Visit note: small dancing humanoid toy robot that is also a Bluetooth speaker

The customer builds toys for a large brand. The brand reopens the price every year, so tooling, piece count and assembly time must leave room for savings. It is a cheap to middle-priced product and cost weighs heavily. Volume is 100,000 a year.

Children use it indoors, on tables and hard floors. It stands on two feet and dances to its own music.

What they need:
- Standing with its arms down, it fits a box insert 200 mm high, 125 mm wide and 95 mm deep. It weighs no more than 400 g.
- It sways at least 20° to either side on its feet, and swivels at least 30° to either side with both legs together. Each arm swings full circle, whether the legs dance or stand still.
- At least 4 W of sound, and four hours of music on a charge at ordinary room volume.
- Built-in rechargeable supply of 3.7 V nominal, which their transport approval covers. It charges from a standard USB-C lead at 5 V, 1 A, and also plays from a microSD card (15 x 11 x 1 mm).
- Eyes that light in several colours. One button stops the dance at once, and two more serve the music.
- Rough handling: 100 N leaning on the head, 50 N pulling on a hand, 30 N pushing a hand or a foot sideways. A limb that is forced round by hand must dance again afterwards.
- Toy safety to EN 71-1. The battery must not be reachable without a tool.
- As it stands, no screw heads show from the front or the sides, and no joint between pieces runs down the sides of the trunk, where the brand puts its decoration.

How it is made and who supplies what is open.

# The design

### Six motions, sized at 400 g

Sway, swivel and free arms make six motions: a turning hip, a tilting ankle and a shoulder on each side. Four motors would be cheaper, with each arm geared to its hip. But then an arm moves at every step and can't rise over legs that stand still, which the brief asks for. So there are six servos: four of the 9 g class for the legs and two of 4.5 g for the arms.

- Ankle: the hips lie 19 mm either side of the middle. The whole robot on one leg asks 0.4 x 9.81 x 0.019 = 0.075 N m. The servo gives 0.10 N m for the second or two of a step, and 0.16 at stall.
- Hip: turning on one loaded rubber sole, with friction of 0.8 at a mean radius of 23 mm, takes 3.9 x 0.8 x 0.023 = 0.072 N m against 0.09.
- Shoulder: an arm of about 11 g, even with all its mass at the fingertip 62 mm out, takes 0.007 N m against 0.03.

### Keeping a child's strength off the gears

A sideways push of 30 N at the sole acts 57 mm below the torso's underside, which is 1.7 N m. If the leg hung on the servo's 4.8 mm spline, 4.3 mm at the tooth roots, that would be at least 1,700 / 7.8 = 218 MPa, far beyond any plastic spline. So each leg gets a one-piece acetal shaft, 14 mm across with a bore of about 10 mm, which runs in a bearing of its own. The same push then gives 1,700 / 206 = 8 MPa. A flange on the shaft lies in a groove of the bearing. It carries the body and keeps the leg on, at about 2 MPa with 100 N on one leg. The servo floats by 0.3 mm and gives torque only.

The shoulder follows the same idea. A 10.4 mm neck runs in the bearing, and 30 N at the grip, 53 mm from the axis, gives 1,590 / 88 = 18 MPa.

Each servo has a slip clutch, with its position sensor behind the clutch. A joint that is forced by hand slips and then finds its place again. A tab stops the hip at 38°.

### A chassis inside a one-piece trunk

Two torso halves would be the easy moulding, but their joint would run down the decorated sides. The trunk is therefore one deep cup, at the price of four slides in its mould. A cup can't be closed round bearings, so a two-piece gear case inside it holds the hip and arm servos and all four bearings. The cup and the bottom plate are both screwed to this case.

A child leaning on the head presses it onto the chest panel and the roof. Two bosses under the roof then meet the case after about 0.3 mm, and the case passes the load to the hips.

Cell and main board lie in front of the case, so the speaker goes into a backpack and faces backward.

### Legs round a servo, feet that clear them

The ankle servo is 12.2 mm wide and 30.9 mm long over its spline. Lying fore and aft, it sets a leg of 19 by 35 mm. The ankle pivots 16 mm above the floor. At 25° of tilt the leg's lower corner, rounded to 3 mm, passes the shoe's floor by 0.5 mm; a square corner would strike it. Two acetal horns per leg carry the shoe, which snaps onto them.

Raised forearms pass the ears with more than 5 mm to spare.

### Four watts from a 3.7 V cell

Straight from the cell, a 3 ohm speaker gets (3.7/1.41)² / 3 = 2.3 W. A step-up to 5.4 V gives 4.9 W, into a 36 mm speaker. The servos are wound for 3.7 V and need no converter.

Four hours from 1,800 mAh allow 0.45 A on average. Bluetooth and eyes take up to 0.2 A, which leaves 0.25 A for sound. That is far from full volume; whether it suits ordinary volume must be measured.

### Face, buttons and sockets

A smoked polycarbonate visor snaps into the head with two square catches. Ramped ones would let go at an estimated 28 N under a suction cup, where EN 71-1 pulls with 90 N, and a child could then reach the small eye films. So the head's two screws go in from behind, and the tube round each reaches under a catch. The catch can then bend only 0.23 mm, and 0.37 of its 0.6 mm stays behind three ribs. With 45 N on each catch that is 45 / (3 x 1.2 x 0.37) = 34 MPa, where ABS yields at about 40. Once the head is open, the catches can be pressed in from inside.

Behind the visor, a black baffle leads the light of red, green and blue lamps to each eye. The stop button sits on the chest and cuts all six drives; the music buttons sit in the ears. A rubber pad behind each button takes up tolerances before its switch.

USB-C socket and card slot open downward in the bottom plate, ahead of the legs. The card's cover hangs on a tether 1.3 mm thick. A pull of 90 N gives 68 MPa there, far more than TPE bears, and a loose cover is a small part, so it must get a stronger hold or go.

### Materials and processes at 100,000 a year

Every shaped piece is injection-moulded. Shells and gear case are ABS, with walls of mostly 1.3 to 1.8 mm and draft. Shafts, hubs, couplings and horns are acetal, because they slide. Pads, foams and eye films are die-cut.

One shoe, one sole, one ear and one pair of leg halves serve both sides, and all four horns are alike. Only the arms need left and right tools. Of 43 screws, 39 are the same 2 x 8 mm tapping screw. Servos, cell, speaker, switches, touch foil and screws are bought.

### Leads through turning joints

No wire enters an arm. Each ankle lead rises inside its leg and passes an arc slot in the bottom plate with a slack loop. An eight-way ribbon goes through the neck. Servos and cell are plugged in while the chassis is open; head and speaker are plugged in through a window behind the chest panel.

### Building it and opening it

Servos with their shafts are laid in the rear case, and the front case closes over them. Bottom plate, legs, cell and main board follow. The cup, with its backpack already on, comes down over the chassis and takes two roof screws. The chest panel hooks on, and the neck's screws lock it. Head, arms and feet come last. The visor is snapped into the head's front before the rear half closes behind its catches.

Service goes the other way, starting with the two screws at the back of the head. Reaching the cell means taking off head, arms, chest panel, trunk and main board, which is slow.

### Check against the brief

- Size: met, 178 x 112 x 84 mm. Mass: met, 326 g.
- Sway: met, 25°. Swivel: met, 36° with both legs together. Arms: met, full circle.
- Sound: met on paper, 4.9 W before the amplifier's losses, which may take 0.5 V of the 5.4 V and have to be measured. Four hours of music: to be tested. Dancing without a pause empties the cell in about one hour.
- 3.7 V supply, USB-C and microSD: met.
- Coloured eyes and buttons: met.
- Loads of 100 and 30 N: the sections worked above hold, at 18 MPa or less where acetal yields at about 60, though the sharp root of the shoulder's neck still needs a radius; the full paths, and the 50 N pull on a hand, are to be tested. Under 30 N at the sole the ankle's clutch slips first (30 x 0.0135 = 0.41 N m), and the foot tilts until it meets the leg.
- Forced limbs: clutches provided, life to be tested. A 30 N push at the toe leaves (30 x 0.038 - 0.16) / 0.009 = 109 N on the hip's tab, about 52 MPa even if it bore on the full 2.1 mm² of ABS. As drawn, only the tab's edge meets the stop, so both must grow and meet face to face.
- EN 71-1: to be tested. By the sum above, the visor's catches hold 90 N when both share it, and they come free only after a screwdriver has opened the head. A pull at the visor's edge, which loads one catch more, belongs in the test. All 90 N on one gives 68 MPa, so its ribs must first grow from 3.6 to over 6.1 mm of width in all. The knee pads' barbs need more hold too: 45 / (1.5 x 0.37) = 81 MPa, so barbs and ribs must both be over 3.1 mm wide. The card's cover needs its stronger hold, or must go.
- Battery behind screws: met. Hidden screws: met with the arms down; raised arms show theirs. Trunk sides without a joint: met.
- Price: not costed. Room for yearly savings: not shown until tools, pieces and assembly time are priced.

Two more weak spots remain. The shoes meet when the toes turn out, or in, by an estimated 28° together. The controller keeps them within 22°, and closer when the legs swivel or the outer edges go down, so large turns need both legs together. And with every servo stalled at full sound the cell gives about 5.5 A for a moment, just over its lasting 5.4 A. At low charge that leaves the Bluetooth module an estimated 3.05 V of the 3.0 V it needs, which has yet to be measured with a worn cell. The sound must be turned down at such peaks, which the controller doesn't do yet.

design.py (build123d, millimetres) builds the pieces and their assembly, and ends with product, the parts list, where each made piece names the folder of its shop programs. Its other words: bodies: what moves as one, the first standing still; joins: how the copies of a body hold; joints: a tree, each at 0 in the pose drawn; stops: copies that meet at the end of a range; cables: drawn only; order: each copy with the way it comes from, and how far; show: about six seconds of the product at work; yearly: how many are made in a year; spec: the ratings, loads, sizes and flows of such a product; drives: what moves each axis; tools: tool points with their payload; balances: it walks, flies, swims or balances. Part 1 of 3:

FILE: design.py
"""Robert RS01: a dancing biped toy with a Bluetooth speaker on its back.

Four micro servos turn the hips and tilt the ankles, and two smaller ones swing the arms.
Hips and shoulders run in bearings of the gear case, so that the servos give torque only.
It is drawn standing on its feet; x is to its left, y backward, z up.
A side is +1 (left, or rear) or -1 (right, or front).
"""

import math
from functools import cache

from build123d import *

# The robot has six motions, and moves its arms and its legs each alone, so each has a servo

# ---------------------------------------------------------------- pose and axes
TOE_OUT = {1: 1, -1: 12}
ARM_SWING = {1: -32, -1: -21}  # forward is positive
HIP_X, HIP_RANGE = 19, 36
ANKLE_Z, ANKLE_RANGE = 16, 25  # height of the pivot
SHOULDER_Y, SHOULDER_Z = 2, 107
HEAD_Z = 150

# ---------------------------------------------------------------- moulding and screws
DRAFT, RIB, PLAY = 0.6, 1.2, 0.1
SCREW_D, SCREW_HEAD_D, SCREW_HEAD_H = 2, 3.8, 1.66
PILOT_D, CLEAR_D, COUNTERBORE_D = 1.6, 2.3, 4.3
BOSS_D, TUBE_D, TUBE_FLOOR, SPIGOT = 4.2, 6.6, 1.4, 0.8
LEAD_IN, INSIDE_R, GATE_SCAR = 0.3, 0.7, 0.5
SHUT_OFF = 4  # the lean of a face along which steel shuts on steel

# ---------------------------------------------------------------- head, about its centre
HEAD_WALL, HEAD_LIP = 1.8, 1.2
HEAD_HALF, CROWN, CHIN, HEAD_BASE = 29.3, 27.9, 33, -27.85
HEAD_DEPTH = {-1: 30.3, 1: 33}
HEAD_PLAN_FULL = {-1: 2.4, 1: 2.25}  # fullness: 2 is an ellipse, 6 nearly square
HEAD_SIDE_FULL = {-1: (2.45, 2.2), 1: (2.3, 2.1)}  # above and below the centre
HEAD_FRONT_FULL = (2.7, 2.4)
BAND_H, BAND_PROUD = 18, 0.7
VISOR_HALF, VISOR_RISE, VISOR_Z, VISOR_FULL = 26.6, 22.9, 0.4, (2.85, 3.1)
VISOR_WALL, VISOR_SKIRT_Y = 1.5, -16.6
TAB_W, TAB_T, BARB, BARB_Y, BARB_L, CATCH_PITCH = 9, 1.25, 0.6, -7.5, 2.6, 2.7
FACE_Y, FACE_BACK_Y, FACE_HALF, FACE_FULL = -15.4, -14, 25.1, (2.7, 2.8)  # the plate behind the visor
HEAD_SCREW_Z, HEAD_JOINT_Y, CHIN_POCKET_W = 18.1, -6, 28  # from the visor's middle; the screws' tubes back the visor's tabs
EYE_X, EYE_W, EYE_H, EYE_TILT, EYE_RING = 13, 16, 20, 12, 2  # a ring of light round a dark pupil
GLINTS = [(-1.6, 3.9, 2.6), (0.3, 1.5, 1.5)]  # across and along the left pupil, and diameter
EYE_WALL, EYE_FRONT_Y, EYE_BACK_Y = 1.3, -17.4, -1.3
BAFFLE_HALF = FACE_HALF - GATE_SCAR - 2 * PLAY  # a flat on each side leaves room for its gate's scar
FILM_W, FILM_H, DIFFUSER_T, MASK_T = 46, 25, 0.5, 0.25
HEAD_BOARD_W, HEAD_BOARD_H, HEAD_BOARD_SCREW_Z = 46, 22, 7
FOIL_W, FOIL_FROM, FOIL_TO, FOIL_T = 22, 2, 15, 0.15
EAR_R, EAR_TIP_R, EAR_TIP_Y = 12.4, 3, 15.2
EAR_BASE_X, EAR_FLANGE_X, EAR_TOP_X, EAR_TOP_R, EAR_FLANGE_R, EAR_WALL = 24, 25.2, 32.7, 9.5, 13.7, 1.3
EAR_BUTTON_R, EAR_BUTTON_X, EAR_LEDGE_X = 8, 34, 31.2
EAR_PRONG_Z, EAR_KEY_Y = (1.6, 3.6), 8.2  # the button's prongs, and the rib that keeps them in line with the board
NECK_W, NECK_D, NECK_FLANGE, NECK_SCREW_X = 26, 9, 1.8, 9.6
NECK_HOLE_W, NECK_HOLE_D = 12.4, 5  # passes the head's plug

# ---------------------------------------------------------------- torso
TORSO_WALL, TORSO_Z, TORSO_HALF, TORSO_BACK, TORSO_DRAFT, TORSO_EDGE_R = 1.8, 59, 34, 28.5, 0.9, 4.3
CHEST = [  # y, z on the centre line
    (-34.8, 53), (-34.1, 74), (-33, 89), (-31.3, 99.5), (-27.6, 109), (-23.6, 114.2),
    (-17.6, 118.2), (-10, 120.1), (0, 120.7), (15, 120.95), (34, 121.25),
]
CHEST_SAG = (4.2, 2)  # how far chest and top fall away at the sides
TORSO_BOW, TORSO_CORNER_R = 1.7, 6  # how far the sides bow out
TORSO_TOP = CHEST[8][1]
PANEL_T, PANEL_HALF, PANEL_Z, PANEL_R, PANEL_END_Y, PANEL_BEVEL = 1.4, 26.5, 73.5, 8, 22, 0.9
PANEL_DRAFT = 3  # of its openings at the neck
PANEL_HOOKS = [(s * x, z) for x, z in ((14, 78), (21.5, 89)) for s in (1, -1)]  # x, and z of the lower edge of each hook's slot
PANEL_HOOK_W, PANEL_HOOK_T, PANEL_TOE, PANEL_DROP = 4, 1.1, 1.4, 1.7  # the panel is pushed on, and down by the drop
BUTTON_Z, BUTTON_Y, BUTTON_TILT = 103, -31.7, 20
RIM_W, RIM_H, RIM_R, RIM_T, RIM_SEAT = 20, 14.5, 4.5, 1.1, 1.8
BUTTON_LUG_W, BUTTON_LUG_T, BUTTON_ROOM, BUTTON_LEDGE_T = 5.5, 0.8, 1.2, 0.9  # its four lugs travel between the rim and ledges of the panel
BUTTON_LEDGE = RIM_SEAT + BUTTON_LUG_T + BUTTON_ROOM
SIGN_R, SIGN_LINE = 3.4, 0.5
ACCESS_D = 5.5  # driver holes behind the chest panel
WINDOW_W, WINDOW_H, WINDOW_Z = 35, 30, 99  # behind the chest panel: head and speaker are plugged in through it
CLIP_YS, CLIP_Z = (-5, 12), 115.6  # forks under the roof that hold the speaker's lead
PLATE_T, PLATE_BOSS_Z = 1.6, 62.4
CORNER_X, CORNER_Y = 27.5, {-1: -26.2, 1: 21}
CORNER_SCREWS = [(s * CORNER_X, y) for y in CORNER_Y.values() for s in (1, -1)]
ROOF_SCREW_X, ROOF_FLOOR = 21, 2.2  # two screws under the chest panel hold the shell down on the gear case
SIDE_FOOT_X, CENTRE_FOOT_Y = 28.8, 14
PLATE_RIB_W, PLATE_RIB_OUT = 1.2, 1.6  # a rib along each side, outside its three screws
ARC_R, ARC_W, ARC_HALF = 14.5, 3.4, 30  # slot for the ankle's lead; a leg that stands straight covers it
SPRUE_Y, SPRUE_D = -8, 2.6  # the stub at which the plate is fed
USB_W, USB_H, USB_R, USB_RISE = 9.7, 4, 1.2, 1.65  # clears a USB-C receptacle, 8.94 x 3.26; its ends are squarer
CARD_X, CARD_W, CARD_H, CARD_RISE = 12.9, 11.5, 1.3, 0.95  # guides a microSD card, 11 x 1, into a push-push holder
NAIL_W, NAIL_H, NAIL_Y, NAIL_DEPTH, CHUTE_Z = 7, 3, -27, 1.8, 61.3  # the blind scoop in which a nail pushes the card
COVER_W, COVER_H, COVER_T, COVER_Y, NICK_D, NICK_DEPTH = 14, 5.4, 0.6, -26.6, 2.6, 1.3
STUD_X, STUD_Y, STUD_D, STUD_BEAD, TETHER_L, TETHER_KNOB = 5.8, -28.2, 1.4, 0.3, 6, 0.4  # the cover's two studs, one of them its tether
PACK_W, PACK_H, PACK_Z, PACK_Y, PACK_R, PACK_EDGE_R, PACK_WALL = 50, 52, 89.5, 44.4, 3.6, 3, 1.7
GRILLE_W, GRILLE_H, GRILLE_PROUD, GRILLE_PITCH, GRILLE_HOLE_D = 43, 37.5, 0.7, 3, 1.4
GRILLE_FIELD, GRILLE_COUNT = (18.6, 16), (13, 11)  # half of the deep field; half pitches each way
PLAQUE, PLAQUE_PROUD = [(26, 21.6), (40, 21.3), (40, 11), (37.6, 8.3)], 0.6  # y, z of half its edge
PACK_SCREWS = [(sx * 21.6, PACK_Z + sz * 9.5) for sx in (1, -1) for sz in (1, -1)]
SPEAKER_D, SPEAKER_MAGNET_D, SPEAKER_DEPTH, GASKET_T, GASKET_W, GASKET_SQUEEZE = 36, 22, 12.2, 3, 3, 0.9
SPEAKER_Y, SPEAKER_SEAT_D = PACK_Y - PACK_WALL - GASKET_T + GASKET_SQUEEZE, 8  # its rim; the boss on which its magnet bears
SPEAKER_LEAD, SPEAKER_LEAD_D, SPEAKER_WIRE_D = (-14.5, 98), 7, 1  # x, z of its way through the back
SEAL_T, SEAL_FITTED, SEAL_INSET, SEAL_WIRE_PITCH = 1, 0.7, 1, 3  # the foam that shuts the room behind the speaker

# ---------------------------------------------------------------- drives
SERVO_W, SERVO_L, SERVO_H, SERVO_CAP_D, SERVO_CAP_H = 12.2, 22.6, 23, 11.8, 4.2  # 9 g micro servo
SPLINE_D, SPLINE_L, SPLINE_TEETH, SPLINE_DEPTH = 4.8, 3.7, 20, 0.25  # 4.8 mm servo spline
ARM_SERVO_W, ARM_SERVO_L, ARM_SERVO_H, ARM_SERVO_CAP_D, ARM_SERVO_CAP_H = 8.4, 19.8, 17, 8.2, 3  # 4.5 g micro servo
ARM_SPLINE_D, ARM_SPLINE_L = 3.9, 3  # 3.9 mm servo spline
CASE_WALL, END_FLOAT, SERVO_FLOAT = 1.5, 0.15, 0.3  # a shaft seats in the case before its servo does
HUB_D, HUB_L, HUB_WALL, HUB_FLOOR, HUB_NECK_D, HUB_NECK_L, SHOULDER_HUB_X = 14, 8, 2, 2.4, 10.4, 7, 30.3
LUG_T, LUG_R, ARM_LUG_W, LEG_LUG_W = 2, 8.3, 12, 5
GATE_FLAT_X = LUG_R - GATE_SCAR  # flats on hip shaft and hub leave room for the gate's scar
SHOULDER_ROOM = 0.6  # between the hub and the shell, which is no bearing
COUPLING_D, COUPLING_T, SHAFT_D, SHAFT_FLATS = 12.6, 2.2, 7, 5.4
COUPLING_X = SHOULDER_HUB_X - HUB_NECK_L - COUPLING_T
ARM_SERVO_X = CASE_WALL / 2 + PLAY + ARM_SERVO_H + ARM_SERVO_CAP_H
HIP_SERVO_Z, HIP_SHAFT_Z, HIP_FLANGE_Z, HIP_FLANGE_T, HIP_FLANGE_R = 67.8, 47.5, 63.9, 1.7, LUG_R
HIP_BORE_R = HUB_D / 2 + PLAY
HIP_SPIGOT_R = HIP_BORE_R + 1.6  # the hip's bearing enters the bottom plate, and so locates the case
HIP_STOP, STOP_R, STOP_W = HIP_RANGE + 2, 9.8, 3  # a tab that stops a leg which is turned by hand
CASE_FLOOR_Y = {-1: -SERVO_W / 2 - PLAY, 1: SERVO_L - SERVO_W / 2 + PLAY}
CASE_FRONT_Y, CASE_BACK_Y = CASE_FLOOR_Y[-1] - CASE_WALL, CASE_FLOOR_Y[1] + CASE_WALL
CASE_HALF = HIP_X + SERVO_W / 2 + PLAY + CASE_WALL
CASE_Z = HIP_SERVO_Z + SERVO_CAP_H - SERVO_FLOAT - CASE_WALL
SHELF_Z = HIP_SERVO_Z + SERVO_CAP_H + SERVO_H + SERVO_FLOAT
CASE_TOP_Z = SHOULDER_Z + ARM_SERVO_W / 2 + PLAY + CASE_WALL
SHOULDER_BLOCK_HALF = COUPLING_D / 2 + END_FLOAT + CASE_WALL
SPLIT_STEP_Z, SHOULDER_LAND, ARM_SERVO_RIBS_X = 93.5, 2.3, (4.5, 14)  # the case parts through the hips' axes below, and through the shoulders' above
HIP_LEAD_Z, ARM_LEAD_X, PLUG_WAY_W, PLUG_WAY_H = 90.5, 4.3, 6.4, 4
CASE_SCREWS, CASE_DOWELS, DOWEL_D = [(s * 6.5, 76.5) for s in (1, -1)], [(s * 6.5, 90) for s in (1, -1)], 2.3
CASE_EAR_X, CASE_EAR_Z, CASE_EAR_T = 28.8, 96.7, 2.4  # a screw under each shoulder's bearing
CASE_FEET = [(SIDE_FOOT_X, CASE_FRONT_Y), (-SIDE_FOOT_X, CASE_FRONT_Y), (0, CENTRE_FOOT_Y), *CORNER_SCREWS]
FOOT_D, FOOT_TOP_Z, OUTRIGGER_X, OUTRIGGER_T, OUTRIGGER_Z = 4, 72.6, 26.9, 1.3, 66.5  # each corner's foot stands out from the case on a web
BUTTRESS_X = CORNER_X - FOOT_D / 2 - 0.3  # from here outward each hip's bearing is filled up to the case, and takes that web
ROOF_SEAT_Z, ROOF_PILOT, FOOT_PILOT = SHOULDER_Z + SHOULDER_BLOCK_HALF, 6.4, 8

# ---------------------------------------------------------------- cell and boards
CELL_W, CELL_H, CELL_T, CELL_Z, CELL_PAD_T, CELL_LEAD_Z = 52, 34, 10, 90.3, 0.5, 93.6  # 103450 pouch with its protection board
BOARD_T, BOARD_Y, BOARD_Z = 1.2, -23.2, 60.8  # rear face and lower edge
BOARD_FRONT_Y = BOARD_Y - BOARD_T
BOARD_TAB_HALF, BOARD_TAB = 5.5, 0.5  # brings the USB-C socket's mouth flush with the bottom plate
BOARD_HALF, BOARD_H, BOARD_KEY_HALF, BOARD_KEY_H = 22, 40, 5.7, 48.5  # a tongue above it carries the power switch
BOARD_EDGE = [  # half of the outline
    (BOARD_TAB_HALF, -BOARD_TAB), (BOARD_TAB_HALF + BOARD_TAB, 0), (22, 0), (25, 3), (25, 11.5), (BOARD_HALF, 13), (BOARD_HALF, BOARD_H),
    (BOARD_KEY_HALF + 1, BOARD_H), (BOARD_KEY_HALF, BOARD_H + 1), (BOARD_KEY_HALF, BOARD_KEY_H),
]
BOARD_SCREW_XS, BOARD_SCREW_Z, BOARD_POST_X = (-22.3, 0), 69.9, 22.3
SWITCH_W, SWITCH_L, SWITCH_H, SWITCH_KEY_D, SWITCH_KEY_H, KEY_TRAVEL = 6, 6.3, 2.6, 3, 3.1, 0.25  # Omron B3FS-1002P
SIDE_SWITCH_W, SIDE_SWITCH_L, SIDE_SWITCH_H, SIDE_KEY_W, SIDE_KEY_H, SIDE_KEY_L = 3.5, 2.9, 1.35, 1.7, 0.9, 0.65  # Panasonic EVQP7A
SIDE_SWITCH_IN, SIDE_KEY_TRAVEL = 0.5, 0.2
HEAD_BOARD_Y = SIDE_SWITCH_H / 2  # puts the keys on the ear buttons' axis
KEY_PAD_D, KEY_PAD_T, KEY_PAD_FITTED = 2.4, 1.5, 1.45  # soft rubber between each button and its switch takes up their tolerances
EAR_STOP = 1  # the prongs meet the board's edge after this travel, and take a hard squeeze off the switch
POWER_PIN_Y = BOARD_FRONT_Y - SWITCH_KEY_H - KEY_PAD_FITTED
EAR_PIN_X = HEAD_BOARD_W / 2 - SIDE_SWITCH_IN + SIDE_KEY_L + KEY_PAD_FITTED

# ---------------------------------------------------------------- arm, z from the shoulder's axis
ARM_WALL, ARM_FLAT_X, ARM_FULL = 1.3, 34.7, 3
ARM_ROWS = [  # z, inner x, outer x, half depth
    (-58, 39.7, 55.8, 10.7), (-40, 39.7, 55.8, 10.7), (-28, 39.7, 55.8, 10.6), (-21, 39.5, 55.3, 9.5),
    (-15, 38.1, 53.9, 9.25), (-9.5, 35.8, 51.8, 9.25), (-2, 32, 48.4, 9.25), (3, 30, 45.9, 9.1),
    (7, 29.5, 43.6, 8.3), (9.8, 30, 41.2, 6.6), (11.2, 31, 38.6, 4.6), (11.7, 32.5, 36.2, 2.4),
]
ELBOW_Z, ELBOW_ANGLE, ELBOW_R, FOREARM_L, WRIST_X = -21.5, 35, 12, 28.6, 47.75
CREASE_AT, CREASE_TILT, CREASE_W, CREASE_DEPTH = (40, 0, 5), 12, 0.6, 0.25  # the line round the shoulder's cap
CUFF_L, CUFF_PROUD = 7.5, 0.25
SEAT_RISE, SEAT_HALF = 9.7, 8.5  # the collar that grips the shoulder's hub
BADGE_AT, BADGE_TILT, BADGE_HALVES = (39.3, 0, 6.4), 38, (4.2, 3)  # the raised oval on the shoulder
SHOULDER_SCREW_X, WRIST_SCREW_UP, ARM_JOINT_Y = 42.6, 17.5, 3.8
HAND_W, HAND_T, HAND_L, THUMB_L, FINGER_TIP, GRIP_D, GRIP_Z, TONGUE_T, TONGUE_W = 14, 12, 13, 7.8, 3.4, 5.8, -5.4, 2, 7
HOOK_UP, HOOK_W, HOOK_H, TONGUE_L = 10.5, 1.6, 2.8, 12.7  # the hook in the wrist on which the hand hangs
HOOK_WEB_UP, TONGUE_PLAY = 14.8, 0.2  # a web before the hand's tongue ties the hook to the screw's boss
KEEPER_W, KEEPER_UP = 1, (9.5, 12.2)  # the rear half's rib that keeps the tongue on the hook

# ---------------------------------------------------------------- leg and foot, about the hip's axis; x points outward
LEG_W, LEG_HALF, LEG_Z, LEG_TOP, LEG_R, LEG_END_R, LEG_WALL = 19, 17.5, 8.3, 58.2, 5, 3, 1.5
KNEE_Z, KNEE_BAND_H, KNEE_PROUD = 41.6, 6.7, 1
KNEE_SWELL = [(0, 6.3), (3, 6.25), (5.5, 5.9), (7.5, 5), (8.8, 4), (9.4, 3.6), (11, 3.2)]  # x and half height: the knee cap runs out into the band
KNEE_PAD_W, KNEE_PAD_H, KNEE_PAD_SEAT, KNEE_PAD_Y, KNEE_PAD_CROWN = 14.5, 8, -17, -20, 17
LEG_JOINT_Y = 5
KNEE_CLIP_X, KNEE_CLIP_W, KNEE_CLIP_T, KNEE_CLIP_L, KNEE_BARB, KNEE_RAMP = 5.4, 3, 1, 8, 0.55, 2  # the pad's two snap arms
ANKLE_SERVO_Y, LEAD_SLOT_W, SERVO_RIBS_Z = 13.4, 8, (20.5, 28.5)
HORN_D, HORN_FROM, HORN_Y, HORN_T, HORN_TIP_T, HORN_BARB = 7, 14, 17.8, 2, 1.3, 0.6
HORN_ROOT_R = 0.6
HORN_SCREW_HEAD, HORN_SCREW_L, GUIDE_Z = (4, 1.6), 5, 17  # M2; the top of the ribs between which a horn lies
SHOE_WALL, SOLE_Z, SOLE_FLOOR, PAD_T, PAD_INSET = 1.6, 4, 2.5, 1, 2.2
SHOE_ROWS = [  # z, inner x, outer x, half length
    (4, -13.3, 29.3, 38.2), (8, -13.1, 29, 37.9), (13, -12.6, 27.8, 36.1), (17.3, -11.8, 25.9, 32),
    (20, -11.1, 24, 27.4), (22, -10.6, 22.2, 24.4), (24.7, -9.9, 19, 23),
]
SHOE_FULL, SHOE_COLLAR_FULL = (5, 3.2), (6, 4.4)  # inner and outer side
SHOE_AXIS = 0.4  # where the toe points, from the inner side
POCKET_HALF, POCKET_X, POCKET_Z, POCKET_R = 20, 15.2, 5.5, 5.5
SOLE_RIB_Y = 7
SOLE_SCREWS = [(x, s * y) for x, y in ((-3, 30), (17, 27)) for s in (1, -1)]


# ================================================================ planes, outlines and features
X, Y, Z = Vector(1, 0, 0), Vector(0, 1, 0), Vector(0, 0, 1)
SUB, KEEP = Mode.SUBTRACT, Mode.INTERSECT
SIDES = (1, -1)


def sin(degrees):
    return math.sin(math.radians(degrees))


def cos(degrees):
    return math.cos(math.radians(degrees))


def tan(degrees):
    return math.tan(math.radians(degrees))


def polar(r, degrees):
    return r * cos(degrees), r * sin(degrees)


def facing(side, y):
    """An upright plane at y that looks backward (+1) or forward (-1); its second coordinate is z."""
    return Plane((0, y, 0), x_dir=(-side, 0, 0), z_dir=(0, side, 0))


def level(z):
    return Plane.XY.offset(z)


def across(x):
    """An upright plane at x; its coordinates are y and z."""
    return Plane.YZ.offset(x)


def block(x0, x1, y0, y1, z0, z1):
    corner = (min(x0, x1), min(y0, y1), min(z0, z1))
    return Solid.make_box(abs(x1 - x0), abs(y1 - y0), abs(z1 - z0), Plane(corner))


def beyond(point, way, size=300):
    """All that lies past a plane."""
    return Solid.extrude(Face.make_rect(size, size, Plane(point, z_dir=way)), Vector(way).normalized() * size)


def rod(d, start, way, length, draft=0):
    """A cylinder, or a cone that narrows from its start by the draft."""
    plane = Plane(start, z_dir=way)
    if draft:
        return Solid.make_cone(d / 2, d / 2 - length * tan(draft), length, plane)
    return Solid.make_cylinder(d / 2, length, plane)


def prism(sketch, plane, length, draft=0):
    with BuildPart() as body:
        extrude(plane * sketch, length, dir=plane.z_dir, taper=draft)
    return body.part


def rounded(w, h, r, at=(0, 0)):
    with BuildSketch() as outline:
        with Locations(at):
            RectangleRounded(w, h, r) if r else Rectangle(w, h)
    return outline.sketch


def blunted(sketch, plane, length, draft, r):
    """A prism whose far end has round edges."""
    with BuildPart() as body:
        add(prism(sketch, plane, length, draft))
        fillet(body.faces().sort_by(Axis(plane.origin, plane.z_dir))[-1].edges(), r)
    return body.part


def bore(d, start, way, length, draft=0):
    add(rod(d, start, way, length, draft), mode=SUB)


def pilot(mouth, way, depth):
    """The hole for a tapping screw, with its lead-in."""
    bore(PILOT_D + PLAY / 2, mouth, way, depth, DRAFT)
    bore(PILOT_D + 2 * LEAD_IN, mouth, way, LEAD_IN * 1.5, 45)


def boss(mouth, way, length, within=None):
    """A screw boss that runs from its mouth to the wall behind it."""
    post = rod(BOSS_D, mouth, way, length, -DRAFT)
    add(post & within if within else post)


def screw_tube(joint, way, length, within=None):
    """The tube in which a screw's head is sunk; the other half's boss enters it at the joint."""
    tube = rod(TUBE_D, joint - way * SPIGOT, way, length, -DRAFT)
    add(tube & within if within else tube)
    bore(BOSS_D + 2 * PLAY, joint, -way, SPIGOT)
    bore(CLEAR_D, joint, way, TUBE_FLOOR)
    bore(COUNTERBORE_D, joint + way * TUBE_FLOOR, way, length + 5, -DRAFT)


def oval(degrees, full):
    """The point of a unit superellipse in that direction."""
    c, s = cos(degrees), sin(degrees)
    r = (abs(c) ** full + abs(s) ** full) ** (-1 / full)
    return r * c, r * s


def ring(points):
    """A smooth closed outline."""
    return Wire([Edge.make_spline(points, periodic=True, parameters=list(range(len(points) + 1)))])


def arch(points):
    """A smooth outline that a straight line closes."""
    return Wire([Edge.make_spline(points, parameters=list(range(len(points)))), Edge.make_line(points[-1], points[0])])


def smooth(rows, count):
    """Rows at even steps, on curves that pass through the given ones without overshooting."""
    steps = [math.hypot(b[0] - a[0], max(abs(v - u) for u, v in zip(a[1:], b[1:]))) for a, b in zip(rows, rows[1:])]
    rates = [[(v - u) / h for u, v in zip(a, b)] for a, b, h in zip(rows, rows[1:], steps)]
    slopes = [rates[0], *([2 * p * q / (p + q) if p * q > 0 else 0 for p, q in zip(a, b)] for a, b in zip(rates, rates[1:])), rates[-1]]
    out = []
    for i in range(count):
        s, k = i * sum(steps) / (count - 1), 0
        while k < len(steps) - 1 and s > steps[k]:
            s, k = s - steps[k], k + 1
        t, h = s / steps[k], steps[k]
        out.append([(1 + 2 * t) * (1 - t) ** 2 * a + t * (1 - t) ** 2 * h * p + t * t * (3 - 2 * t) * b + t * t * (t - 1) * h * q
                    for a, b, p, q in zip(rows[k], rows[k + 1], slopes[k], slopes[k + 1])])
    return out


def inside(rows, wall, lean=lambda z: 0):
    """Rows (z, x0, x1, half depth) moved inward by a wall, measured square to the skin."""
    out = []
    for k, (z, x0, x1, half) in enumerate(rows):
        a, b = rows[max(k - 1, 0)], rows[min(k + 1, len(rows) - 1)]
        slope = [(v - u) / (b[0] - a[0]) for u, v in zip(a, b)]
        out.append((z, x0 + wall * math.hypot(1, slope[1]), x1 - wall * math.hypot(1, slope[2]), half - wall * math.hypot(1, slope[3], lean(z))))
    return out


# ================================================================ skins
@cache
def head_body(side, inset=0):
    """The front or the rear of the head, a little more than half of it."""
    sections = []
    for k in range(25):
        turn = -72 + k * 160 / 24
        below = turn < 0
        z = sin(turn) * ((CHIN if below else CROWN) - inset)
        narrow = lambda full: (1 - abs(sin(turn)) ** full[below]) ** (1 / full[below])
        a, b = (HEAD_HALF - inset) * narrow(HEAD_FRONT_FULL), (HEAD_DEPTH[side] - inset) * narrow(HEAD_SIDE_FULL[side])
        sections.append(arch([Vector(a * u, side * b * v, z) for u, v in (oval(t, HEAD_PLAN_FULL[side]) for t in range(-30, 211, 12))]))
    return Solid.make_loft(sections) - beyond((0, 0, HEAD_BASE + max(inset, 0)), (0, side * tan(1), -1))


def visor_outline(grow=0, half=VISOR_HALF, full=VISOR_FULL):
    points = [oval(t, full[sin(t) < 0]) for t in range(-90, 270, 10)]
    return Face(ring([Vector((half + grow) * u, VISOR_Z + (VISOR_RISE + grow) * v) for u, v in points]))


def visor_prism(grow, y, length, draft):
    """The visor's outline, carried forward from y; it narrows by the draft."""
    return Solid.make_loft([(facing(-1, y - run) * visor_outline(grow - run * tan(draft))).outer_wire() for run in (0, length)], ruled=True)


def teardrop(r, tip_r, tip):
    """The ear's outline: a circle that is drawn out backward to a round tip."""
    turn = math.degrees(math.acos((r - tip_r) / tip))
    (a, b), (c, d) = polar(r, turn), polar(tip_r, turn)
    with BuildSketch() as outline:
        with BuildLine():
            ThreePointArc((a, b), (-r, 0), (a, -b))
            Line((a, -b), (tip + c, -d))
            ThreePointArc((tip + c, -d), (tip + tip_r, 0), (tip + c, d))
            Line((tip + c, d), (a, b))
        make_face()
    return outline.sketch


@cache
def chest_body(inset=0):
    """The crowned chest and shoulders, wider and deeper than the torso."""
    line = Edge.make_spline([Vector(0, y, z) for y, z in CHEST])
    points = [line.position_at(k / 30) + line.tangent_at(k / 30).cross(X) * inset for k in range(31)]
    corner = Vector(0, points[-1].Y, points[0].Z)
    profile = Wire([Edge.make_spline(points, parameters=list(range(31))), Edge.make_line(points[-1], corner), Edge.make_line(corner, points[0])])
    reach = 1.3
    return Solid.make_loft([Pos(s * reach * TORSO_HALF, (s * reach) ** 2 * CHEST_SAG[0], -((s * reach) ** 2) * CHEST_SAG[1]) * profile for s in (-1, 0, 1)])


@cache
def torso_body(inset=0):
    with BuildPart() as body:
        with BuildSketch(level(TORSO_Z)) as plan:
            half, back, front = TORSO_HALF - inset, TORSO_BACK - inset, -1.4 * TORSO_BACK
            bowed = lambda y: half - TORSO_BOW * (y / TORSO_BACK) ** 2
            with BuildLine():
                for s in SIDES:
                    ThreePointArc(*[(s * bowed(y), y) for y in (front, 0, back)])
                for y in (front, back):
                    Line((-bowed(y), y), (bowed(y), y))
            make_face()
            fillet(plan.vertices().group_by(Axis.Y)[-1], TORSO_CORNER_R - inset)
        extrude(amount=70, taper=TORSO_DRAFT)
        add(chest_body(inset), mode=KEEP)
        crown = body.faces().sort_by(SortBy.AREA).filter_by(GeomType.BSPLINE)[-1]
        fillet([e for e in crown.edges() if e.center().Z > TORSO_Z + 1], TORSO_EDGE_R - inset)
    return body.part


def back_y(z):
    """Where the torso's back lies at that height."""
    return TORSO_BACK - (z - TORSO_Z) * tan(TORSO_DRAFT)


def arm_mid(z):
    """The y of the arm's seam: straight down, round the elbow, then forward."""
    top = ELBOW_Z + ELBOW_R * tan(ELBOW_ANGLE / 2)
    if z > top - ELBOW_R * sin(ELBOW_ANGLE):
        return math.sqrt(ELBOW_R**2 - max(top - z, 0) ** 2) - ELBOW_R
    return (z - ELBOW_Z) * tan(ELBOW_ANGLE)


@cache
def arm_body(side, inset=0):
    """The front or the rear of the left arm, a little more than half of it."""
    rows = smooth(ARM_ROWS, 36)
    if inset:
        rows = [r for r in inside(rows, inset, lambda z: arm_mid(z + 0.5) - arm_mid(z - 0.5)) if r[0] < 10.5]
    points = [oval(t, ARM_FULL) for t in range(-40, 221, 13)]
    body = Solid.make_loft([arch([Vector((x0 + x1 + (x1 - x0) * u) / 2, arm_mid(z) + side * half * v, z) for u, v in points]) for z, x0, x1, half in rows])
    return body - beyond((0, 0, 8.3 - inset), (0, side * tan(1), 1)) if inset > 0 else body


def arm_parting(side):
    """All that lies in front of the arm's seam, or behind it."""
    top = ELBOW_Z + ELBOW_R * tan(ELBOW_ANGLE / 2)
    elbow = [(arm_mid(z), z) for z in (top - ELBOW_R * sin(ELBOW_ANGLE * k / 2) for k in range(3))]
    with BuildPart() as region:
        with BuildSketch(across(0)):
            with BuildLine():
                ThreePointArc(*elbow)
                Polyline(elbow[2], (arm_mid(-80), -80), (side * 80, -80), (side * 80, 40), (0, 40), elbow[0])
            make_face()
        extrude(amount=90, dir=X)
    return region.part


def wrist(up=0):
    """The plane across the forearm, so far above the end of the cuff; its normal points to the elbow."""
    way = Vector(0, sin(ELBOW_ANGLE), cos(ELBOW_ANGLE))
    return Plane(Vector(WRIST_X, 0, ELBOW_Z) - way * (FOREARM_L - up), x_dir=X, z_dir=way)


@cache
def leg_body(side, inset=0):
    with BuildPart() as body:
        with BuildSketch(facing(side, 0)):
            with Locations((0, (LEG_Z + LEG_TOP) / 2)):
                Rectangle(LEG_W - 2 * inset, LEG_TOP - LEG_Z - 2 * inset)
        extrude(amount=LEG_HALF - inset, taper=DRAFT)
        end = body.faces().sort_by(Axis((0, 0, 0), Y * side))[-1]
        fillet(end.edges().sort_by(SortBy.LENGTH)[-2:], LEG_R - inset)
        fillet([e for e in body.faces().sort_by(Axis.Z)[0].edges() if abs(e.center().Y) > 1], LEG_END_R - inset)
    return body.part


def shoe_points(z, x0, x1, half):
    axis = x0 + SHOE_AXIS * (x1 - x0)
    rise = ((z - SOLE_Z) / (SHOE_ROWS[-1][0] - SOLE_Z)) ** 2 if z > SOLE_Z else 0
    full = [a + (b - a) * rise for a, b in zip(SHOE_FULL, SHOE_COLLAR_FULL)]
    points = [oval(t, full[cos(t) > 0]) for t in range(-180, 180, 10)]
    return [Vector(axis + u * (x1 - axis if u > 0 else axis - x0), half * v, z) for u, v in points]


def sole_outline(z, inset=0):
    _, x0, x1, half = SHOE_ROWS[0]
    return ring(shoe_points(z, x0 + inset, x1 - inset, half - inset))


@cache
def shoe_body(inset=0):
    body = Solid.make_loft([ring(shoe_points(*row)) for row in inside(smooth(SHOE_ROWS, 16), inset)])
    return body - beyond((0, 0, SHOE_ROWS[-1][0] - inset), Z) if inset else body


def shoe_pocket(grow=0):
    """The room in which the leg rocks, open upward and toward the other foot."""
    depth = 22
    mouth = rounded(60 + 2 * grow, 2 * (POCKET_HALF + grow + depth * tan(1)), POCKET_R + grow, (30 - POCKET_X - depth * tan(1), 0))
    return prism(mouth, Plane((0, 0, POCKET_Z + depth), x_dir=-X, z_dir=-Z), depth + grow, 1)


# ================================================================ head
HEAD_JOINTS = [Vector(0, HEAD_JOINT_Y, VISOR_Z + s * HEAD_SCREW_Z) for s in SIDES]


def eyes(grow=0):
    with BuildSketch() as outline:
        for s in SIDES:
            with Locations((s * EYE_X, 0)):
                Ellipse(EYE_W / 2 + grow, EYE_H / 2 + grow, rotation=s * EYE_TILT)
    return outline.sketch


def eye_tubes(grow, plane, length, draft):
    """The two ovals, carried along a plane's normal; they narrow by the draft."""
    ends = [(plane * eyes(grow)).faces(), (plane.offset(length) * eyes(grow - length * tan(draft))).faces()]
    return [Solid.make_loft([a.outer_wire(), b.outer_wire()]) for a, b in zip(*ends)]


def ear_openings():
    return [prism(teardrop(EAR_R + PLAY, EAR_TIP_R + PLAY, EAR_TIP_Y), across(x), 30) for x in (EAR_BASE_X - 1, -EAR_BASE_X - 29)]


def neck_opening():
    return prism(rounded(NECK_W + 2 * PLAY, NECK_D + 2 * PLAY, 2), level(HEAD_BASE - 20), 20 + HEAD_WALL + 1)


def ear_ribs(side):
    """Four ribs that keep the ears from being pushed in."""
    for sx in SIDES:
        for sz in SIDES:
            rib = prism(rounded(RIB, 3.5, 0, (sx * (EAR_BASE_X - PLAY - RIB / 2), sz * (HEAD_BOARD_H / 2 + 2.2))), facing(side, 0), 20, -DRAFT)
            add(rib & head_body(side, HEAD_WALL / 2))


def eye_way():
    return eye_tubes(EYE_WALL + INSIDE_R + PLAY, facing(1, FACE_Y - 1), 4, 0)


def tab_ways():
    half, low, high = TAB_W / 2 + 0.3, VISOR_RISE - TAB_T - 0.8, VISOR_RISE + PLAY
    return [block(-half, half, VISOR_SKIRT_Y - 1, FACE_BACK_Y + 1, VISOR_Z + s * low, VISOR_Z + s * high) for s in SIDES]


def make_head_front():
    with BuildPart() as shell:
        add(head_body(-1) & beyond((0, 0, 0), -Y))
        add(head_body(-1, HEAD_WALL / 2) & beyond((0, -HEAD_LIP - PLAY, 0), Y), mode=SUB)  # rebate for the rear half's lip
        chin_pocket = prism(rounded(CHIN_POCKET_W, 6, 1, (0, HEAD_BASE + 0.8)), facing(-1, FACE_BACK_Y + 1), 4, DRAFT)
        add(head_body(-1, HEAD_WALL) - (beyond((0, FACE_BACK_Y, 0), -Y) - chin_pocket), mode=SUB)
        add([*ear_openings(), neck_opening()], mode=SUB)
        ear_ribs(-1)
        for s in SIDES:  # the ribs behind which the visor's barbs catch
            for x in (-CATCH_PITCH, 0, CATCH_PITCH):
                add(prism(rounded(RIB, 6, 0, (x, VISOR_Z + s * (VISOR_RISE + 3))), facing(-1, BARB_Y - PLAY), 12, -DRAFT) & head_body(-1, HEAD_WALL / 2))
        add(visor_prism(1.2 * PLAY, VISOR_SKIRT_Y, 20, -DRAFT), mode=SUB)
        add(prism(visor_outline(0, FACE_HALF, FACE_FULL), facing(-1, FACE_Y), 3), mode=SUB)
        for joint in HEAD_JOINTS:
            boss(joint, -Y, HEAD_JOINT_Y - FACE_Y - 0.5)
            pilot(joint, -Y, HEAD_JOINT_Y - FACE_BACK_Y)
        for s in SIDES:
            boss(Vector(0, HEAD_BOARD_Y, s * HEAD_BOARD_SCREW_Z), -Y, HEAD_BOARD_Y - FACE_Y - 0.5)
            pilot(Vector(0, HEAD_BOARD_Y, s * HEAD_BOARD_SCREW_Z), -Y, HEAD_BOARD_Y - FACE_BACK_Y)
        add([*eye_way(), *tab_ways()], mode=SUB)
    return shell.part


def make_head_rear():
    with BuildPart() as shell:
        add(head_body(1))
        add(head_body(1, -BAND_PROUD) & prism(rounded(80, BAND_H + 0.6, 0), facing(1, 2), 40, DRAFT))
        split(bisect_by=facing(1, 0))
        add(head_body(1, HEAD_WALL / 2 + PLAY) & block(-40, 40, -HEAD_LIP, 1, -40, 40))  # lip
        add(head_body(1, HEAD_WALL), mode=SUB)
        add([*ear_openings(), neck_opening()], mode=SUB)
        ear_ribs(1)
        for joint in HEAD_JOINTS:  # each tube's end lies under a tab of the visor, and keeps its barb from letting go
            screw_tube(joint, Y, 38, head_body(1, HEAD_WALL / 2))
    return shell.part


def make_visor():
    # Two tabs with square barbs, which the closed head backs from inside; they are pressed in only when it is open
    with BuildPart() as visor:
        add(head_body(-1) & visor_prism(0, VISOR_SKIRT_Y, 20, DRAFT))
        add(head_body(-1, VISOR_WALL) & visor_prism(-VISOR_WALL, FACE_Y, 20, DRAFT), mode=SUB)
        for s in SIDES:
            root, tip = VISOR_SKIRT_Y - 1, BARB_Y + BARB_L
            edge = [(root, -0.12), (BARB_Y, 0), (BARB_Y, BARB), (BARB_Y + 0.4, BARB), (tip, -0.3), (tip, -TAB_T), (root, -TAB_T - 0.14)]
            with BuildSketch(mode=Mode.PRIVATE) as tab:
                Polygon(*[(y, VISOR_Z + s * (VISOR_RISE + z)) for y, z in edge[::-s]], align=None)
            add(prism(tab.sketch_local, across(-TAB_W), 2 * TAB_W) & prism(rounded(TAB_W, 60, 0), facing(1, root), 15, SHUT_OFF))
    return visor.part


def make_light_baffle():
    # Black behind the visor; a tube leads each lamp's light to its eye
    with BuildPart() as baffle:
        add(prism(visor_outline(-0.15, FACE_HALF, FACE_FULL), facing(-1, FACE_Y), FACE_Y - VISOR_SKIRT_Y))
        add([beyond((s * BAFFLE_HALF, 0, 0), X * s) for s in SIDES], mode=SUB)
        add(eye_tubes(EYE_WALL, facing(-1, VISOR_SKIRT_Y), VISOR_SKIRT_Y - EYE_FRONT_Y, DRAFT))
        add(eye_tubes(EYE_WALL, facing(1, FACE_Y), EYE_BACK_Y - FACE_Y, DRAFT))
        fillet([edge for face in baffle.faces().filter_by(Axis.Y) for root in face.inner_wires() for edge in root.edges()], INSIDE_R)
        add(eye_tubes(0, facing(-1, FACE_Y), 10, -DRAFT) + eye_tubes(0, facing(1, FACE_Y), 16, -DRAFT), mode=SUB)
        add(tab_ways(), mode=SUB)
    return baffle.part


def make_eye_diffuser():
    with BuildPart() as film:
        with BuildSketch():
            SlotOverall(FILM_W, FILM_H)
        extrude(amount=DIFFUSER_T)
    return film.part


def make_eye_mask():
    with BuildPart() as film:
        with BuildSketch():
            SlotOverall(FILM_W, FILM_H)
            add(eyes(), mode=SUB)
        extrude(amount=MASK_T)
    return film.part


def make_eye_pupil():
    # Turned over, it serves the right eye
    with BuildPart() as film:
        with BuildSketch():
            Ellipse(EYE_W / 2 - EYE_RING, EYE_H / 2 - EYE_RING)
            for x, y, d in GLINTS:
                with Locations((x, y)):
                    Circle(d / 2, mode=SUB)
        extrude(amount=MASK_T)
    return film.part


def ear_cone(inset=0):
    steps = [(EAR_BASE_X - 1, (EAR_R + 3.7, EAR_TIP_R + 3.9, EAR_TIP_Y + 2)), (EAR_TOP_X, (EAR_TOP_R, EAR_TOP_R - 0.9, 1.4))]
    return Solid.make_loft([(across(x) * teardrop(r - inset, tip_r - inset, tip)).face().outer_wire() for x, (r, tip_r, tip) in steps], ruled=True)


def ear_room(wall=EAR_WALL):
    outline, depth = teardrop(EAR_R - wall, EAR_TIP_R - wall, EAR_TIP_Y - 3 * wall), EAR_LEDGE_X - EAR_BASE_X + EAR_WALL - wall
    return prism(outline, across(EAR_BASE_X - 1), depth + 1, DRAFT) & ear_cone(1.25 * wall)


def make_ear():
    with BuildPart() as ear:
        with BuildSketch(across(EAR_BASE_X)):
            add(teardrop(EAR_R, EAR_TIP_R, EAR_TIP_Y))
        extrude(amount=10, taper=DRAFT)
        add(ear_cone(), mode=KEEP)
        add(rod(2 * EAR_FLANGE_R, (EAR_BASE_X, 0, 0), X, EAR_FLANGE_X - EAR_BASE_X))
        add([ear_room(), beyond((0, -EAR_R - PLAY, 0), -Y)], mode=SUB)
        bore(2 * EAR_BUTTON_R + 3 * PLAY, (EAR_BASE_X, 0, 0), X, 12)
        add(block(EAR_LEDGE_X - 2.5, EAR_LEDGE_X + 0.5, EAR_KEY_Y, EAR_R, -RIB / 2, RIB / 2) & ear_cone(EAR_WALL / 2))
    return ear.part


def make_ear_button():
    r, flange = EAR_BUTTON_R, EAR_LEDGE_X - 1
    with BuildPart() as button:
        with BuildSketch():
            with BuildLine():
                RadiusArc((EAR_BUTTON_X, 0), (EAR_TOP_X + 0.2, r), -(r * r) / 2.2)
                Polyline((EAR_TOP_X + 0.2, r), (EAR_LEDGE_X, r), (EAR_LEDGE_X, r + 0.7), (flange, r + 0.7), (flange, r - 1.2), (EAR_TOP_X - 0.8, r - 1.3),
                         (EAR_BUTTON_X - 1.5, 1.4), (EAR_PIN_X, KEY_PAD_D / 2), (EAR_PIN_X, 0), (EAR_BUTTON_X, 0))
            make_face()
        revolve(axis=Axis.X)
        for s in SIDES:
            prong = rounded(BOARD_T, EAR_PRONG_Z[1] - EAR_PRONG_Z[0], 0, (HEAD_BOARD_Y + BOARD_T / 2, s * sum(EAR_PRONG_Z) / 2))
            add(prism(prong, across(HEAD_BOARD_W / 2 + EAR_STOP), EAR_TOP_X - HEAD_BOARD_W / 2 - EAR_STOP, -DRAFT))
        web = rounded(BOARD_T - 2 * PLAY, sum(EAR_PRONG_Z), 0, (HEAD_BOARD_Y + BOARD_T / 2, 0))
        add(prism(web, across(EAR_PIN_X + 0.4), EAR_TOP_X - EAR_PIN_X - 0.4, -DRAFT))
        add(block(flange, EAR_LEDGE_X, EAR_KEY_Y - PLAY, EAR_R, -RIB / 2 - 1.5 * PLAY, RIB / 2 + 1.5 * PLAY), mode=SUB)
    return button.part


def make_key_pad():
    with BuildPart() as pad:
        with BuildSketch():
            Circle(KEY_PAD_D / 2)
        extrude(amount=KEY_PAD_T)
    return pad.part


def make_touch_foil():
    with BuildPart() as foil:
        add(head_body(1, HEAD_WALL + 0.04) & block(-FOIL_W / 2, FOIL_W / 2, FOIL_FROM, FOIL_TO, 20.5, 40))
        add(head_body(1, HEAD_WALL + 0.04 + FOIL_T), mode=SUB)
    return foil.part


NECK_Z, NECK_TOP, NECK_SEAT_Z = TORSO_TOP + PANEL_T + 0.2, HEAD_Z + HEAD_BASE + HEAD_WALL + 0.12, TORSO_TOP + 0.9


def make_neck():
    # Its two screws clamp the chest panel to the torso's roof; the head closes round it, under its flange
    seat = NECK_SEAT_Z - NECK_TOP
    with BuildPart() as neck:
        with BuildSketch():
            RectangleRounded(NECK_W + 2 * NECK_FLANGE, NECK_D + 2 * NECK_FLANGE, 2 + NECK_FLANGE)
        extrude(amount=1.5)
        chamfer(neck.edges().group_by(Axis.Z)[0], LEAD_IN)
        add(prism(rounded(NECK_W, NECK_D, 2), Plane((0, 0, 0), z_dir=-Z, x_dir=X), NECK_TOP - NECK_Z, DRAFT))
        for s in SIDES:
            add(rod(TUBE_D - 2 * PLAY, (s * NECK_SCREW_X, 0, seat), Z, 1))
            bore(CLEAR_D, (s * NECK_SCREW_X, 0, seat), Z, TUBE_FLOOR)
            bore(COUNTERBORE_D, (s * NECK_SCREW_X, 0, seat + TUBE_FLOOR), Z, 6, -DRAFT)
        add(prism(rounded(NECK_HOLE_W, NECK_HOLE_D, 1), level(seat), 8, -DRAFT), mode=SUB)
    return neck.part


# ================================================================ torso
def button_plane(depth):
    """Parallel to the chest at the power button, so far behind the panel's face; it looks inward."""
    way = Vector(0, cos(BUTTON_TILT), -sin(BUTTON_TILT))
    return Vector(0, BUTTON_Y, BUTTON_Z) + way * depth, way


def button_slab(grow, front, back, size=(RIM_W, RIM_H, RIM_R), draft=DRAFT):
    """The rim's outline, grown, between two such planes; it narrows forward by the draft."""
    (w, h, r), grow = size, grow + 10 * tan(draft)
    tube = prism(rounded(w + 2 * grow, h + 2 * grow, r + grow, (0, BUTTON_Z)), facing(-1, BUTTON_Y + 12), 22, draft)
    return (tube & beyond(*button_plane(front))) - beyond(*button_plane(back))


def button_lugs(grow, front, back, draft):
    """Two bars, whose ends are the lugs at the button's sides, top and bottom."""
    return [button_slab(grow, front, back, size, draft) for size in ((RIM_W - 0.8, BUTTON_LUG_W, 1), (BUTTON_LUG_W, RIM_H - 0.8, 1))]


def front_ways(reach=50):
    """Driver holes for the backpack's screws, slots for the chest panel's hooks, and the window before the main board."""
    opening = prism(rounded(WINDOW_W, WINDOW_H, 4, (0, WINDOW_Z)), facing(-1, -18), reach, -DRAFT)
    high = PANEL_DROP + PANEL_HOOK_T + 6 * PLAY
    slots = [prism(rounded(PANEL_HOOK_W + 3 * PLAY, high, 0.3, (x, z + high / 2)), facing(-1, -22), reach) for x, z in PANEL_HOOKS]
    return [*[rod(ACCESS_D, (x, -22, z), -Y, reach) for x, z in PACK_SCREWS], *slots, opening]


def neck_way(z, reach, draft=0):
    """For the head's lead, through the roof and the chest panel."""
    return prism(rounded(NECK_HOLE_W, NECK_HOLE_D, 1), level(z), reach, -draft)


def back_ways(reach=50):
    return [*[rod(CLEAR_D, (x, 25, z), Y, reach) for x, z in PACK_SCREWS], rod(SPEAKER_LEAD_D, (SPEAKER_LEAD[0], 24, SPEAKER_LEAD[1]), Y, reach)]


def shoulder_way(side, reach=50):
    return rod(HUB_D + 2 * SHOULDER_ROOM, (side * 29, SHOULDER_Y, SHOULDER_Z), X * side, reach)

def make_torso_shell():
    within, prop_z = torso_body(TORSO_WALL / 2), CASE_TOP_Z + 2 * PLAY
    with BuildPart() as shell:
        add(torso_body())
        add(torso_body(TORSO_WALL), mode=SUB)
        for s in SIDES:  # two wells stand on the gear case and take the roof's screws
            seat = Vector(s * ROOF_SCREW_X, CASE_FRONT_Y, ROOF_SEAT_Z)
            add(rod(TUBE_D, seat, Z, 8, -DRAFT) & within)
            bore(CLEAR_D, seat, Z, ROOF_FLOOR)
            bore(COUNTERBORE_D, seat + Z * ROOF_FLOOR, Z, 6, -DRAFT)
        for y in CLIP_YS:
            for s in SIDES:
                add(prism(rounded(1, 3, 0, (SPEAKER_LEAD[0] + s * (SPEAKER_WIRE_D + 0.55), y)), level(CLIP_Z), 6, -DRAFT) & within)
        add(rod(SPEAKER_SEAT_D, (0, SPEAKER_Y - SPEAKER_DEPTH, PACK_Z), -Y, 1))
        add([*front_ways(), *back_ways(), shoulder_way(1), shoulder_way(-1), neck_way(TORSO_TOP - 4, 6)], mode=SUB)
        for s in SIDES:  # the neck's bosses come down on the gear case when the head is leant on
            boss(Vector(s * NECK_SCREW_X, 0, prop_z), Z, TORSO_TOP - TORSO_WALL / 2 - prop_z)
            pilot(Vector(s * NECK_SCREW_X, 0, TORSO_TOP - PLAY), -Z, TORSO_TOP - prop_z)
    return shell.part


def panel_neck_ways(reach=10):
    """A seat for the neck's feet, holes for its screws, and the way for the head's lead."""
    with BuildSketch() as slot:
        SlotCenterToCenter(2 * NECK_SCREW_X, TUBE_D)
    seat = prism(slot.sketch, level(NECK_SEAT_Z), reach, -PANEL_DRAFT)
    hole = rod(CLEAR_D, (NECK_SCREW_X, 0, TORSO_TOP - 0.4), Z, 3, -PANEL_DRAFT)
    return seat + [neck_way(TORSO_TOP - 0.4, 3, PANEL_DRAFT), hole, hole.mirror(Plane.YZ)]


def behind_chest(x, z):
    """The point of the chest wall's inner face there, and the level way inward from it."""
    point, normal = chest_body(TORSO_WALL).find_intersection_points(Axis((x, -60, z), Y))[0]
    return point, Vector(-normal.X, -normal.Y, 0).normalized()


def panel_hook(x, z):
    """A stem that passes its slot, and a toe that goes down behind the wall; the toe's slope draws the panel tight."""
    edge, way = behind_chest(x, z)
    face, throat = PLAY / 2, PANEL_DROP - PANEL_TOE
    outline = [(-4, throat), (face, throat), (face, -0.3), (face + LEAD_IN, -PANEL_TOE), (face + PANEL_HOOK_T, -PANEL_TOE),
               (face + PANEL_HOOK_T, throat + PANEL_HOOK_T - 0.1), (-4, throat + PANEL_HOOK_T + 0.2)]
    along = way.cross(Z) * PANEL_HOOK_W
    hook = Solid.extrude(Face(Wire.make_polygon([edge - along + way * u + Z * v for u, v in outline])), along * 2)
    return hook & prism(rounded(PANEL_HOOK_W, 8, 0, (-x, z)), facing(1, edge.Y - 3), 6, DRAFT)


def make_chest_panel():
    # It hangs in the chest on four hooks, and the neck's two screws lock it there
    with BuildPart() as panel:
        add(chest_body(-PANEL_T))
        add(prism(rounded(2 * PANEL_HALF, 100, PANEL_R, (0, PANEL_Z + 50)), facing(-1, PANEL_END_Y), 70), mode=KEEP)
        face = panel.faces().filter_by(GeomType.BSPLINE).sort_by(SortBy.AREA)[-1]
        chamfer([e for e in face.edges() if e.center().Y < PANEL_END_Y - 1], 2 * PANEL_BEVEL, PANEL_BEVEL, reference=face)
        add(chest_body(-0.04), mode=SUB)
        skin = chest_body(-PANEL_T / 2)
        add([panel_hook(x, z) & skin for x, z in PANEL_HOOKS])
        # the button's pocket, which the rim shuts from the front
        add((button_slab(1.3, -3, BUTTON_LEDGE + BUTTON_LEDGE_T, draft=-DRAFT) & skin) - beyond((0, BOARD_FRONT_Y - 1.2, 0), Y))
        add([button_slab(PLAY, -5, RIM_SEAT, draft=-DRAFT), button_slab(PLAY - RIM_T, -5, 10, draft=-DRAFT)], mode=SUB)
        add(button_lugs(GATE_SCAR + PLAY / 2, 1, BUTTON_LEDGE, -DRAFT), mode=SUB)
        add(panel_neck_ways(), mode=SUB)
    return panel.part


def make_button_rim():
    with BuildPart() as rim:
        add(button_slab(0, -0.4, RIM_SEAT))
        fillet(rim.faces().sort_by(Axis((0, 0, 0), button_plane(0)[1]))[0].edges(), 0.6)
        add(button_slab(-RIM_T, -5, 10), mode=SUB)
    return rim.part


def make_power_button():
    point, way = button_plane(-0.35)
    with BuildPart() as button:
        add(button_slab(-RIM_T - 1.5 * PLAY, -0.35, 6))
        fillet(button.faces().sort_by(Axis((0, 0, 0), way))[0].edges(), 0.4)
        add(button_lugs(0, RIM_SEAT, 5, DRAFT))
        add(button_slab(-2 * RIM_T - 1.5 * PLAY, 1.1, 10), mode=SUB)
        add(beyond(*button_plane(RIM_SEAT + BUTTON_LUG_T)), mode=SUB)
        add(rod(KEY_PAD_D, (0, POWER_PIN_Y, BUTTON_Z), -Y, 2.2, -DRAFT))
        with BuildSketch(Plane(point, x_dir=X, z_dir=way)):  # the moulded on-off sign
            Circle(SIGN_R)
            Circle(SIGN_R - SIGN_LINE, mode=SUB)
            Rectangle(SIGN_LINE, SIGN_R)
        extrude(amount=0.2, mode=SUB)
    return button.part


def grille_holes():
    """A diagonal lattice of (x, z, depth): open before the speaker's cone, blind beside it, and dimples at the border."""
    half, through = GRILLE_PITCH / 2, GRILLE_PROUD + PACK_WALL
    columns, rows = (range(-n, n + 1) for n in GRILLE_COUNT)
    places = [(i * half, k * half) for i in columns for k in rows if (i + k) % 2 == 0]
    blind = lambda x, z: through - 1 if (abs(x) / GRILLE_FIELD[0]) ** 5 + (abs(z) / GRILLE_FIELD[1]) ** 5 < 1 else 0.6
    return [(x, z, through if math.hypot(x, z) < SPEAKER_D / 2 - GASKET_W + 1 else blind(x, z)) for x, z in places]


def pack_body(inset=0):
    with BuildPart() as body:
        with BuildSketch(facing(1, 26)):
            with Locations((0, PACK_Z)):
                RectangleRounded(PACK_W - 2 * inset, PACK_H - 2 * inset, PACK_R - inset)
        extrude(amount=PACK_Y - 26 - inset, taper=1)
        fillet(body.faces().sort_by(Axis.Y)[-1].edges(), PACK_EDGE_R - inset)
    return body.part


def torso_back():
    """The torso's back, with its origin behind the speaker; its first coordinate is -x."""
    return Plane((0, back_y(PACK_Z), PACK_Z), x_dir=-X, z_dir=(0, cos(TORSO_DRAFT), sin(TORSO_DRAFT)))


def seal_outline(grow=0):
    return rounded(PACK_W - 2 * (SEAL_INSET - grow), PACK_H - 2 * (SEAL_INSET - grow), PACK_R - SEAL_INSET + grow)


def make_backpack():
    floor = PACK_Y - PACK_WALL
    with BuildPart() as pack:
        add(pack_body())
        with BuildSketch(mode=Mode.PRIVATE) as plaque:  # the notched plaque on each side
            Polygon(*[(y, PACK_Z - z) for y, z in PLAQUE], *[(y, PACK_Z + z) for y, z in PLAQUE[::-1]], align=None)
            fillet([v for v in plaque.vertices() if v.X > 30], 1.5)
        add(prism(plaque.sketch_local, across(-PACK_W), 2 * PACK_W) & pack_body(-PLAQUE_PROUD))
        with BuildSketch(facing(1, PACK_Y - 0.5)):
            with Locations((0, PACK_Z)):
                RectangleRounded(GRILLE_W, GRILLE_H, 2.5)
        extrude(amount=GRILLE_PROUD + 0.5, taper=10)
        add(pack_body(PACK_WALL), mode=SUB)
        add(rod(SPEAKER_D + 2 * PLAY + 2 * RIB, (0, floor, PACK_Z), -Y, 4.2, DRAFT) - rod(SPEAKER_D + 2 * PLAY, (0, floor, PACK_Z), -Y, 4.2, -DRAFT))
        for x, z in PACK_SCREWS:
            boss(Vector(x, 26, z), Y, floor - 25.5)
        add(beyond(torso_back().origin, torso_back().z_dir), mode=KEEP)
        add(prism(seal_outline(PLAY / 2), torso_back().offset(-1), 1 + SEAL_FITTED), mode=SUB)
        for x, z in PACK_SCREWS:
            pilot(Vector(x, back_y(z) + SEAL_FITTED - 0.05, z), Y, 12.8)
        add([rod(GRILLE_HOLE_D, (x, PACK_Y + GRILLE_PROUD, PACK_Z + z), -Y, depth) for x, z, depth in grille_holes()], mode=SUB)
    return pack.part


def make_backpack_seal():
    # It lies under the backpack's rim, and grips the speaker's two wires over their way into the torso
    with BuildPart() as seal:
        with BuildSketch():
            add(seal_outline())
            Circle(SPEAKER_MAGNET_D / 2 + 0.5, mode=SUB)
            with Locations(*[(x, z - PACK_Z) for x, z in PACK_SCREWS]):
                Circle(SCREW_D / 2, mode=SUB)
            with Locations(*[(s * SEAL_WIRE_PITCH / 2 - SPEAKER_LEAD[0], SPEAKER_LEAD[1] - PACK_Z) for s in SIDES]):
                Circle(SPEAKER_WIRE_D / 2, mode=SUB)
        extrude(amount=SEAL_T)
    return seal.part


def make_speaker():
    # 36 mm speaker; z = 0 is the face of its rim
    r, m = SPEAKER_D / 2, SPEAKER_MAGNET_D / 2
    with BuildPart() as speaker:
        with BuildSketch(Plane.XZ):
            cone = [(0, 1), (5, 2.5), (r - GASKET_W, 0.6), (r - GASKET_W, 0)]
            basket = [(r, 0), (r, 2.5), (r - 2, 2.5), (m - 2, 7)]
            Polygon(*cone, *basket, (m, 7), (m, SPEAKER_DEPTH), (0, SPEAKER_DEPTH), align=None)
        revolve(axis=Axis.Z)
    return speaker.part


def make_speaker_gasket():
    with BuildPart() as gasket:
        with BuildSketch():
            Circle(SPEAKER_D / 2)
            Circle(SPEAKER_D / 2 - GASKET_W, mode=SUB)
        extrude(amount=GASKET_T)
    return gasket.part
